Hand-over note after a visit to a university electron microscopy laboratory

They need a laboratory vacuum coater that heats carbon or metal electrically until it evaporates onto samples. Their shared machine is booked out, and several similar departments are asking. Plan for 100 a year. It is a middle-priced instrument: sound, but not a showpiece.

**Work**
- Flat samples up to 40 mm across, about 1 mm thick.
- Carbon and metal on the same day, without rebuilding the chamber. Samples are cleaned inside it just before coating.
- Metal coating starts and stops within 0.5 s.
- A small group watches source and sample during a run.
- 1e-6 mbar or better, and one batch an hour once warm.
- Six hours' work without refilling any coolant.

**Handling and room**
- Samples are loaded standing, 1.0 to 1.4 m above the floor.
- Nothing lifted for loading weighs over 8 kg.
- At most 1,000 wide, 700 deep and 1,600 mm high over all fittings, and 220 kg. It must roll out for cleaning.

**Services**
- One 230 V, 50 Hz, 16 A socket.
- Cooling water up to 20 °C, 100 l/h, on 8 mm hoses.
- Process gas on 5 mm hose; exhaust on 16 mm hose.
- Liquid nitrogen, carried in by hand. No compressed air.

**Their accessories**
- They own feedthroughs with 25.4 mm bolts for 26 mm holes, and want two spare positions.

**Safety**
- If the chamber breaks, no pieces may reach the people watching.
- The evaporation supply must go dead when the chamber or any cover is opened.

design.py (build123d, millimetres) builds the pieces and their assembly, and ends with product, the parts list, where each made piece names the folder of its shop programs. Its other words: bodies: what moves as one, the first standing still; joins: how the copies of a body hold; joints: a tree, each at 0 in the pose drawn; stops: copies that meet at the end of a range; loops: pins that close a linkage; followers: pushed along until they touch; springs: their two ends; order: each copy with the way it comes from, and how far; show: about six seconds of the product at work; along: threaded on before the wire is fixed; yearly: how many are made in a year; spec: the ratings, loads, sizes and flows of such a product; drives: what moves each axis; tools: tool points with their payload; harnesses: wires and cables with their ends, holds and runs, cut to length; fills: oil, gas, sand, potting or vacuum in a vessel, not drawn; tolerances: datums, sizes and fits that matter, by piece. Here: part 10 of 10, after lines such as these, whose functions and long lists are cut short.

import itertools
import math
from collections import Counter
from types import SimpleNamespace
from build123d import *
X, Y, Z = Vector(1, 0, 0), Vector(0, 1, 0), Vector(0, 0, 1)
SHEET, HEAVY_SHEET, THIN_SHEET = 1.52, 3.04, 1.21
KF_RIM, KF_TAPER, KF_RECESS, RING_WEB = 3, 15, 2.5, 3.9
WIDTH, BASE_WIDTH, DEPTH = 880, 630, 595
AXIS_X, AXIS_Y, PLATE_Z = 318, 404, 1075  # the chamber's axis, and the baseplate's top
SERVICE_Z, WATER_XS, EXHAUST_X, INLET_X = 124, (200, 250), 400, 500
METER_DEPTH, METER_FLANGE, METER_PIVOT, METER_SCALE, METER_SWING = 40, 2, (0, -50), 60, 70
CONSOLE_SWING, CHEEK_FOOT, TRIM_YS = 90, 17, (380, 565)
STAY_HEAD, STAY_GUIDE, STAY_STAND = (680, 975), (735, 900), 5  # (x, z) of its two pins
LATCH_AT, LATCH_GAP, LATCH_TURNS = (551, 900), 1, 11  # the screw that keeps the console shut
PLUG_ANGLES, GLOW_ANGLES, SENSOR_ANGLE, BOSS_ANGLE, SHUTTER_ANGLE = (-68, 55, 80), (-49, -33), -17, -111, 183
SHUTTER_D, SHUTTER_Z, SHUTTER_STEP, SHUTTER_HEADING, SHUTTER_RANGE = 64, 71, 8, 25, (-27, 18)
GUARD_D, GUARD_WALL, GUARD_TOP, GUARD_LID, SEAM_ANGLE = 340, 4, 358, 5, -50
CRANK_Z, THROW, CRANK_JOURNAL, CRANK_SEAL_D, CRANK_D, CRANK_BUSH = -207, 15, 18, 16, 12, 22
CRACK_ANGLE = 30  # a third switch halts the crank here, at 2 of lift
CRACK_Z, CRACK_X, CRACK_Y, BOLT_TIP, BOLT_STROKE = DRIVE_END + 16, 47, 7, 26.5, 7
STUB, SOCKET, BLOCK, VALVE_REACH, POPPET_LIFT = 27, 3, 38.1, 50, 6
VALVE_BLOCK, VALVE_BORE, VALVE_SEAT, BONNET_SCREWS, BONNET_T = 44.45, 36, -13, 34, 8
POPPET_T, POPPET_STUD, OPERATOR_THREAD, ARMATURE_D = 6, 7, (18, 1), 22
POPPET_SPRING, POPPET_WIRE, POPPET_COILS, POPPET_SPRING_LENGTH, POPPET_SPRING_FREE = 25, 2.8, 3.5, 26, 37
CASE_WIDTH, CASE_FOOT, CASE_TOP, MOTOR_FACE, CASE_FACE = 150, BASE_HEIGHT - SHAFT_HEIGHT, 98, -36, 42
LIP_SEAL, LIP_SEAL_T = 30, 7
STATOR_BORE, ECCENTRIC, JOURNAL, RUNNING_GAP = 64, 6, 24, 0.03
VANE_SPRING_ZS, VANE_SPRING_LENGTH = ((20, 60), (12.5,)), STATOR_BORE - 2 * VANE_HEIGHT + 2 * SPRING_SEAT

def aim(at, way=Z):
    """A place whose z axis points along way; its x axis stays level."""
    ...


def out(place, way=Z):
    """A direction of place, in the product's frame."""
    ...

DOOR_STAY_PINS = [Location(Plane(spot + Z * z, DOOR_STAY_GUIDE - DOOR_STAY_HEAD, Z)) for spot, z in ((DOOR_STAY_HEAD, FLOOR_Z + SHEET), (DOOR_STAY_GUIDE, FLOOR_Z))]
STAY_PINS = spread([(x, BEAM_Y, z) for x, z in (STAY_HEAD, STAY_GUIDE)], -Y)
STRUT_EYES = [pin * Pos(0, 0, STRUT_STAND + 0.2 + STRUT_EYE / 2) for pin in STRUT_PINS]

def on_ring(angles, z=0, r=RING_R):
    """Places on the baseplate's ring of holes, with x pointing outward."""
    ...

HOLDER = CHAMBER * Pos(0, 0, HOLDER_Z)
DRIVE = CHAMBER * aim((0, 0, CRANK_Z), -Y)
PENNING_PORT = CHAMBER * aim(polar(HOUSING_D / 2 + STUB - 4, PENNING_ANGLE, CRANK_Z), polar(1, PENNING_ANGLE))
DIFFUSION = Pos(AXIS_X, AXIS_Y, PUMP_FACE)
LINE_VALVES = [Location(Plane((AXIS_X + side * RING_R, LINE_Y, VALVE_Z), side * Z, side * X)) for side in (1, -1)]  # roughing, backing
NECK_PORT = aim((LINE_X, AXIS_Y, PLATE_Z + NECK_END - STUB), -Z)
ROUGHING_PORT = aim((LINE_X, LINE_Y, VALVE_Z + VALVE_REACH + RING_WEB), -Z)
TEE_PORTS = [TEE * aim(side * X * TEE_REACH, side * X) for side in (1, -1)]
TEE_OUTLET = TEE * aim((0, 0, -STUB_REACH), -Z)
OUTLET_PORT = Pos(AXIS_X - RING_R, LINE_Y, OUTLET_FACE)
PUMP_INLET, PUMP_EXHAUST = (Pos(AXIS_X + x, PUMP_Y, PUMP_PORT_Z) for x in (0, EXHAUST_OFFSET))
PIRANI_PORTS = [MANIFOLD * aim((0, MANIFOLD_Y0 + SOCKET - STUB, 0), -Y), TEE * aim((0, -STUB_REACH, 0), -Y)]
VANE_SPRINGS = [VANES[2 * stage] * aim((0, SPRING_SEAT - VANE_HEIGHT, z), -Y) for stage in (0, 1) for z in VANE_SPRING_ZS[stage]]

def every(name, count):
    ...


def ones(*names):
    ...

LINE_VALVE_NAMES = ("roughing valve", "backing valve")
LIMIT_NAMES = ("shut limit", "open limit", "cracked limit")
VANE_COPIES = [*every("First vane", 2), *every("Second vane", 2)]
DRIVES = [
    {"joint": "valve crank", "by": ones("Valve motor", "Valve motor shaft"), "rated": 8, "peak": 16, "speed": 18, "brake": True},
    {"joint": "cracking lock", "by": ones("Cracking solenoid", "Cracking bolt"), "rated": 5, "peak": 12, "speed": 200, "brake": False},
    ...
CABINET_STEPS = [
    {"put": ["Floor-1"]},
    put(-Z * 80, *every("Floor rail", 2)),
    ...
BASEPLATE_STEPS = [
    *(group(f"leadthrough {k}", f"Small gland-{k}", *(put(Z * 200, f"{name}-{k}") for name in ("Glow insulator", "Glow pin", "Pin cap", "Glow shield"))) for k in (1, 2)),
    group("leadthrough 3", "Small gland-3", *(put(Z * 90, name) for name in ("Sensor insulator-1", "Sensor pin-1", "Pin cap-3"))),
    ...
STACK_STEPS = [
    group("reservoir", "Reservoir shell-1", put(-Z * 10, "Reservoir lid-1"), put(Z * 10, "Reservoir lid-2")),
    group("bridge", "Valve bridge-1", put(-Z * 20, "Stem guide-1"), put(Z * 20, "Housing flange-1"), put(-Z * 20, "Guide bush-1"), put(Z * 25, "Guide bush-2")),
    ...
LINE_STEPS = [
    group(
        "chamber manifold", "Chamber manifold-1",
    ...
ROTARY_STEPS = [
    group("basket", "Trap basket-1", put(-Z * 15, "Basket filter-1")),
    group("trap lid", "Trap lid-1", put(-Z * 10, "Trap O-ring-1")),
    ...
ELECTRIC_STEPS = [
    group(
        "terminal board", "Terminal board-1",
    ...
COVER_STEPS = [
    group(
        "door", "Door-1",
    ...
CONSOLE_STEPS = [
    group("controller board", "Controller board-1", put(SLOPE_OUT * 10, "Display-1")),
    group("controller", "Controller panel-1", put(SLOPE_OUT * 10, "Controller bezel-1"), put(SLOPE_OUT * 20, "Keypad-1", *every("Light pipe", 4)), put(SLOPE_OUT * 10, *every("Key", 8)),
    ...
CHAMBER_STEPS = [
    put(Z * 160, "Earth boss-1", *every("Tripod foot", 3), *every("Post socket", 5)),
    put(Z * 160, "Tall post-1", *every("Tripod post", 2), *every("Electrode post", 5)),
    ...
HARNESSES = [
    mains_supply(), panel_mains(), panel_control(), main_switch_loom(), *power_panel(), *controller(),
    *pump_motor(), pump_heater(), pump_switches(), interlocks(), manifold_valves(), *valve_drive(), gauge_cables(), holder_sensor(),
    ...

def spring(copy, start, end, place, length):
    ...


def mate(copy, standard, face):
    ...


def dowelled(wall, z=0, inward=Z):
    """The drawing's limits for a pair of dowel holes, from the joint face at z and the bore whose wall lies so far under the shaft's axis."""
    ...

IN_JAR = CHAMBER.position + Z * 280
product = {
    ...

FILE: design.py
    "loops": [
        {"between": ["valve disc", "valve roller"], "type": "slot", "at": (DRIVE * Pos(0, -THROW, 0)).position, "axis": Y, "along": X},
        {"between": ["stay", "frame"], "type": "slot", "at": STAY_PINS[1].position - Y * (STAY_STAND + 1.7), "axis": Y, "along": (STAY_PINS[1].position - STAY_PINS[0].position).normalized()},
        {"between": ["strut rod", "frame"], "at": STRUT_EYES[1].position, "axis": Y},
        {"between": ["door stay", "frame"], "type": "slot", "at": DOOR_STAY_PINS[1].position + Z * (SHEET + 1.6), "axis": Z, "along": out(DOOR_STAY_PINS[1], X)},
    ],
    "followers": [
        *({"joint": name, "between": [f"Limit plunger-{k}", "Valve cam-1"], "toward": -1} for k, name in enumerate(LIMIT_NAMES, 1)),
        *({"joint": f"vane {k + 1}", "between": [vane, ones("First stator", "Second stator")[k // 2]], "toward": 1} for k, vane in enumerate(VANE_COPIES)),
    ],
    "springs": [
        *(spring(f"Poppet spring-{k + 1}", name, "frame", LINE_VALVES[k] * Pos(0, 0, VALVE_SEAT + POPPET_T), POPPET_SPRING_LENGTH) for k, name in enumerate(LINE_VALVE_NAMES)),
        *(spring(f"Vane spring-{k + 1}", f"vane {vane}", f"vane {vane + 1}", VANE_SPRINGS[k], VANE_SPRING_LENGTH) for k, vane in enumerate((1, 1, 3))),
    ],
    "tolerances": {
        "Pump housing": dowelled(LIP_SEAL / 2, CASE_FACE, -Z),
        **{name: dowelled(JOURNAL / 2) for name in ("Front plate", "Middle plate", "End plate")},
        **{name: dowelled(STATOR_BORE / 2 + ECCENTRIC) for name in ("First stator", "Second stator")},
    },
    "drives": DRIVES,
    "harnesses": HARNESSES,
    "tools": [{"on": "Work holder-1", "at": HOLDER.position, "payload_kg": 0.1}],
    "order": [*CABINET_STEPS, *BASEPLATE_STEPS, *STACK_STEPS, *LINE_STEPS, *ROTARY_STEPS, *ELECTRIC_STEPS, *CONSOLE_STEPS, *COVER_STEPS, *CHAMBER_STEPS],
    "show": [
        {"move": {"main switch": -90, "shutter switch": 45, "shutter": SHUTTER_RANGE[1]}, "seconds": 0.2},
        {"move": {"holder tilt": 180}, "seconds": 0.6},
        {"move": {"roughing valve": POPPET_LIFT, "pump rotor": 360, "shutter switch": -45, "shutter": SHUTTER_RANGE[0]}, "seconds": 0.4},
        {"move": {"roughing valve": 0, "backing valve": POPPET_LIFT, "pump rotor": 540}, "seconds": 0.2},
        {"move": {"cracking lock": BOLT_STROKE, "valve crank": CRACK_ANGLE, "pump rotor": 720}, "seconds": 0.2},
        {"move": {"cracking lock": 0, "pump rotor": 900}, "seconds": 0.2},
        {"move": {"valve crank": 180}, "seconds": 0.7},
        {"move": {"supply selector": -90, "power dial": -200, "ammeter": -0.4 * METER_SWING}, "seconds": 0.6},
        {"move": {"shutter switch": 45, "shutter": SHUTTER_RANGE[1]}, "seconds": 0.5},
        {"move": {"valve crank": 0, "power dial": 0, "ammeter": 0, "lock": 90}, "seconds": 0.7},
        {"move": {"guard": 700, "door": 100}, "seconds": 1},
        {"move": {"jar": 300, "console screw": 360 * LATCH_TURNS}, "seconds": 0.6},
        {"move": {"holder tilt": 0, "holder turn": 180, "console": CONSOLE_SWING}, "seconds": 1.1},
    ],
    "fills": [
        {"in": "Pump body-1", "of": "silicone oil", "litres": 0.175},
        {"in": "Oil box-1", "of": "mineral oil", "litres": 0.65},
        {"in": "Bell jar-1", "of": "vacuum", "litres": 22},
    ],
    "spec": {
        "size": [WIDTH + 8, DEPTH + 34, PLATE_Z + GUARD_TOP + GUARD_LID],  # over hinges, lock and nozzles
        "grams": 160000,
        "volts": 230,
        "watts": 3000,
        "mbar": 2e-7,
        "hot": {"Pump heater-1": 250, "Filament-1": 1500},
        "vacuum": [
            *ones("Baseplate", "Bell jar", "Valve disc", "Housing flange", "Housing tube", "Trap flange", "Drive port", "Drive housing", "Reservoir shell"),
            *ones("Pump flange", "Pump body", "Boiler base", "Backing arm", "Port neck", "Chamber manifold", "Down pipe", "Roughing pipe", "Backing manifold"),
        ],
        "mates": [
            mate("Trap flange-1", "ISO-F160 flange", DIFFUSION * aim(Z * RING_WEB, -Z)),
            mate("Pump flange-1", "ISO-F160 flange", DIFFUSION),
            *(mate(f"Flange stub-{k}", "KF25 flange", port) for k, port in ((1, PENNING_PORT), (2, NECK_PORT), (4, ROUGHING_PORT), (5, TEE_OUTLET), (6, OUTLET_PORT), (7, PUMP_INLET))),
            *(mate(name, "KF25 flange", port) for name, port in zip(every("Long flange stub", 2), TEE_PORTS)),
            *(mate(name, "KF16 flange", port) for name, port in zip(every("Gauge stub", 2), PIRANI_PORTS)),
            mate("Baseplate-1", "baseplate hole 26", on_ring(PLUG_ANGLES)[1]),
            mate("Blanking plug-2", "baseplate bolt 25.4", on_ring(PLUG_ANGLES)[1] * Rot(180, 0, 0)),
        ],
        "flows": [
            {"of": "water", "bar": 3, "in": (WATER_XS[0], DEPTH + 20, SERVICE_Z), "out": (WATER_XS[1], DEPTH + 20, SERVICE_Z), "bore": 5},
            {"of": "air", "bar": 1, "in": IN_JAR, "out": TEE_OUTLET.position, "open": {"roughing valve": POPPET_LIFT}, "shut": {"roughing valve": 0}, "bore": 3},
            {"of": "air", "bar": 1, "in": IN_JAR, "out": OUTLET_PORT.position, "open": {"valve crank": 180}, "shut": {"valve crank": 0}, "bore": 10},
            {"of": "air", "bar": 1, "in": OUTLET_PORT.position, "out": PUMP_INLET.position, "open": {"backing valve": POPPET_LIFT}, "shut": {"backing valve": 0}, "bore": 2.5},
        ],
        "work": [{"drive": "valve crank", "by": "motor", "out": "valve disc", "travel": 2 * THROW, "newtons": 100, "rated": 8000}],
    },
}
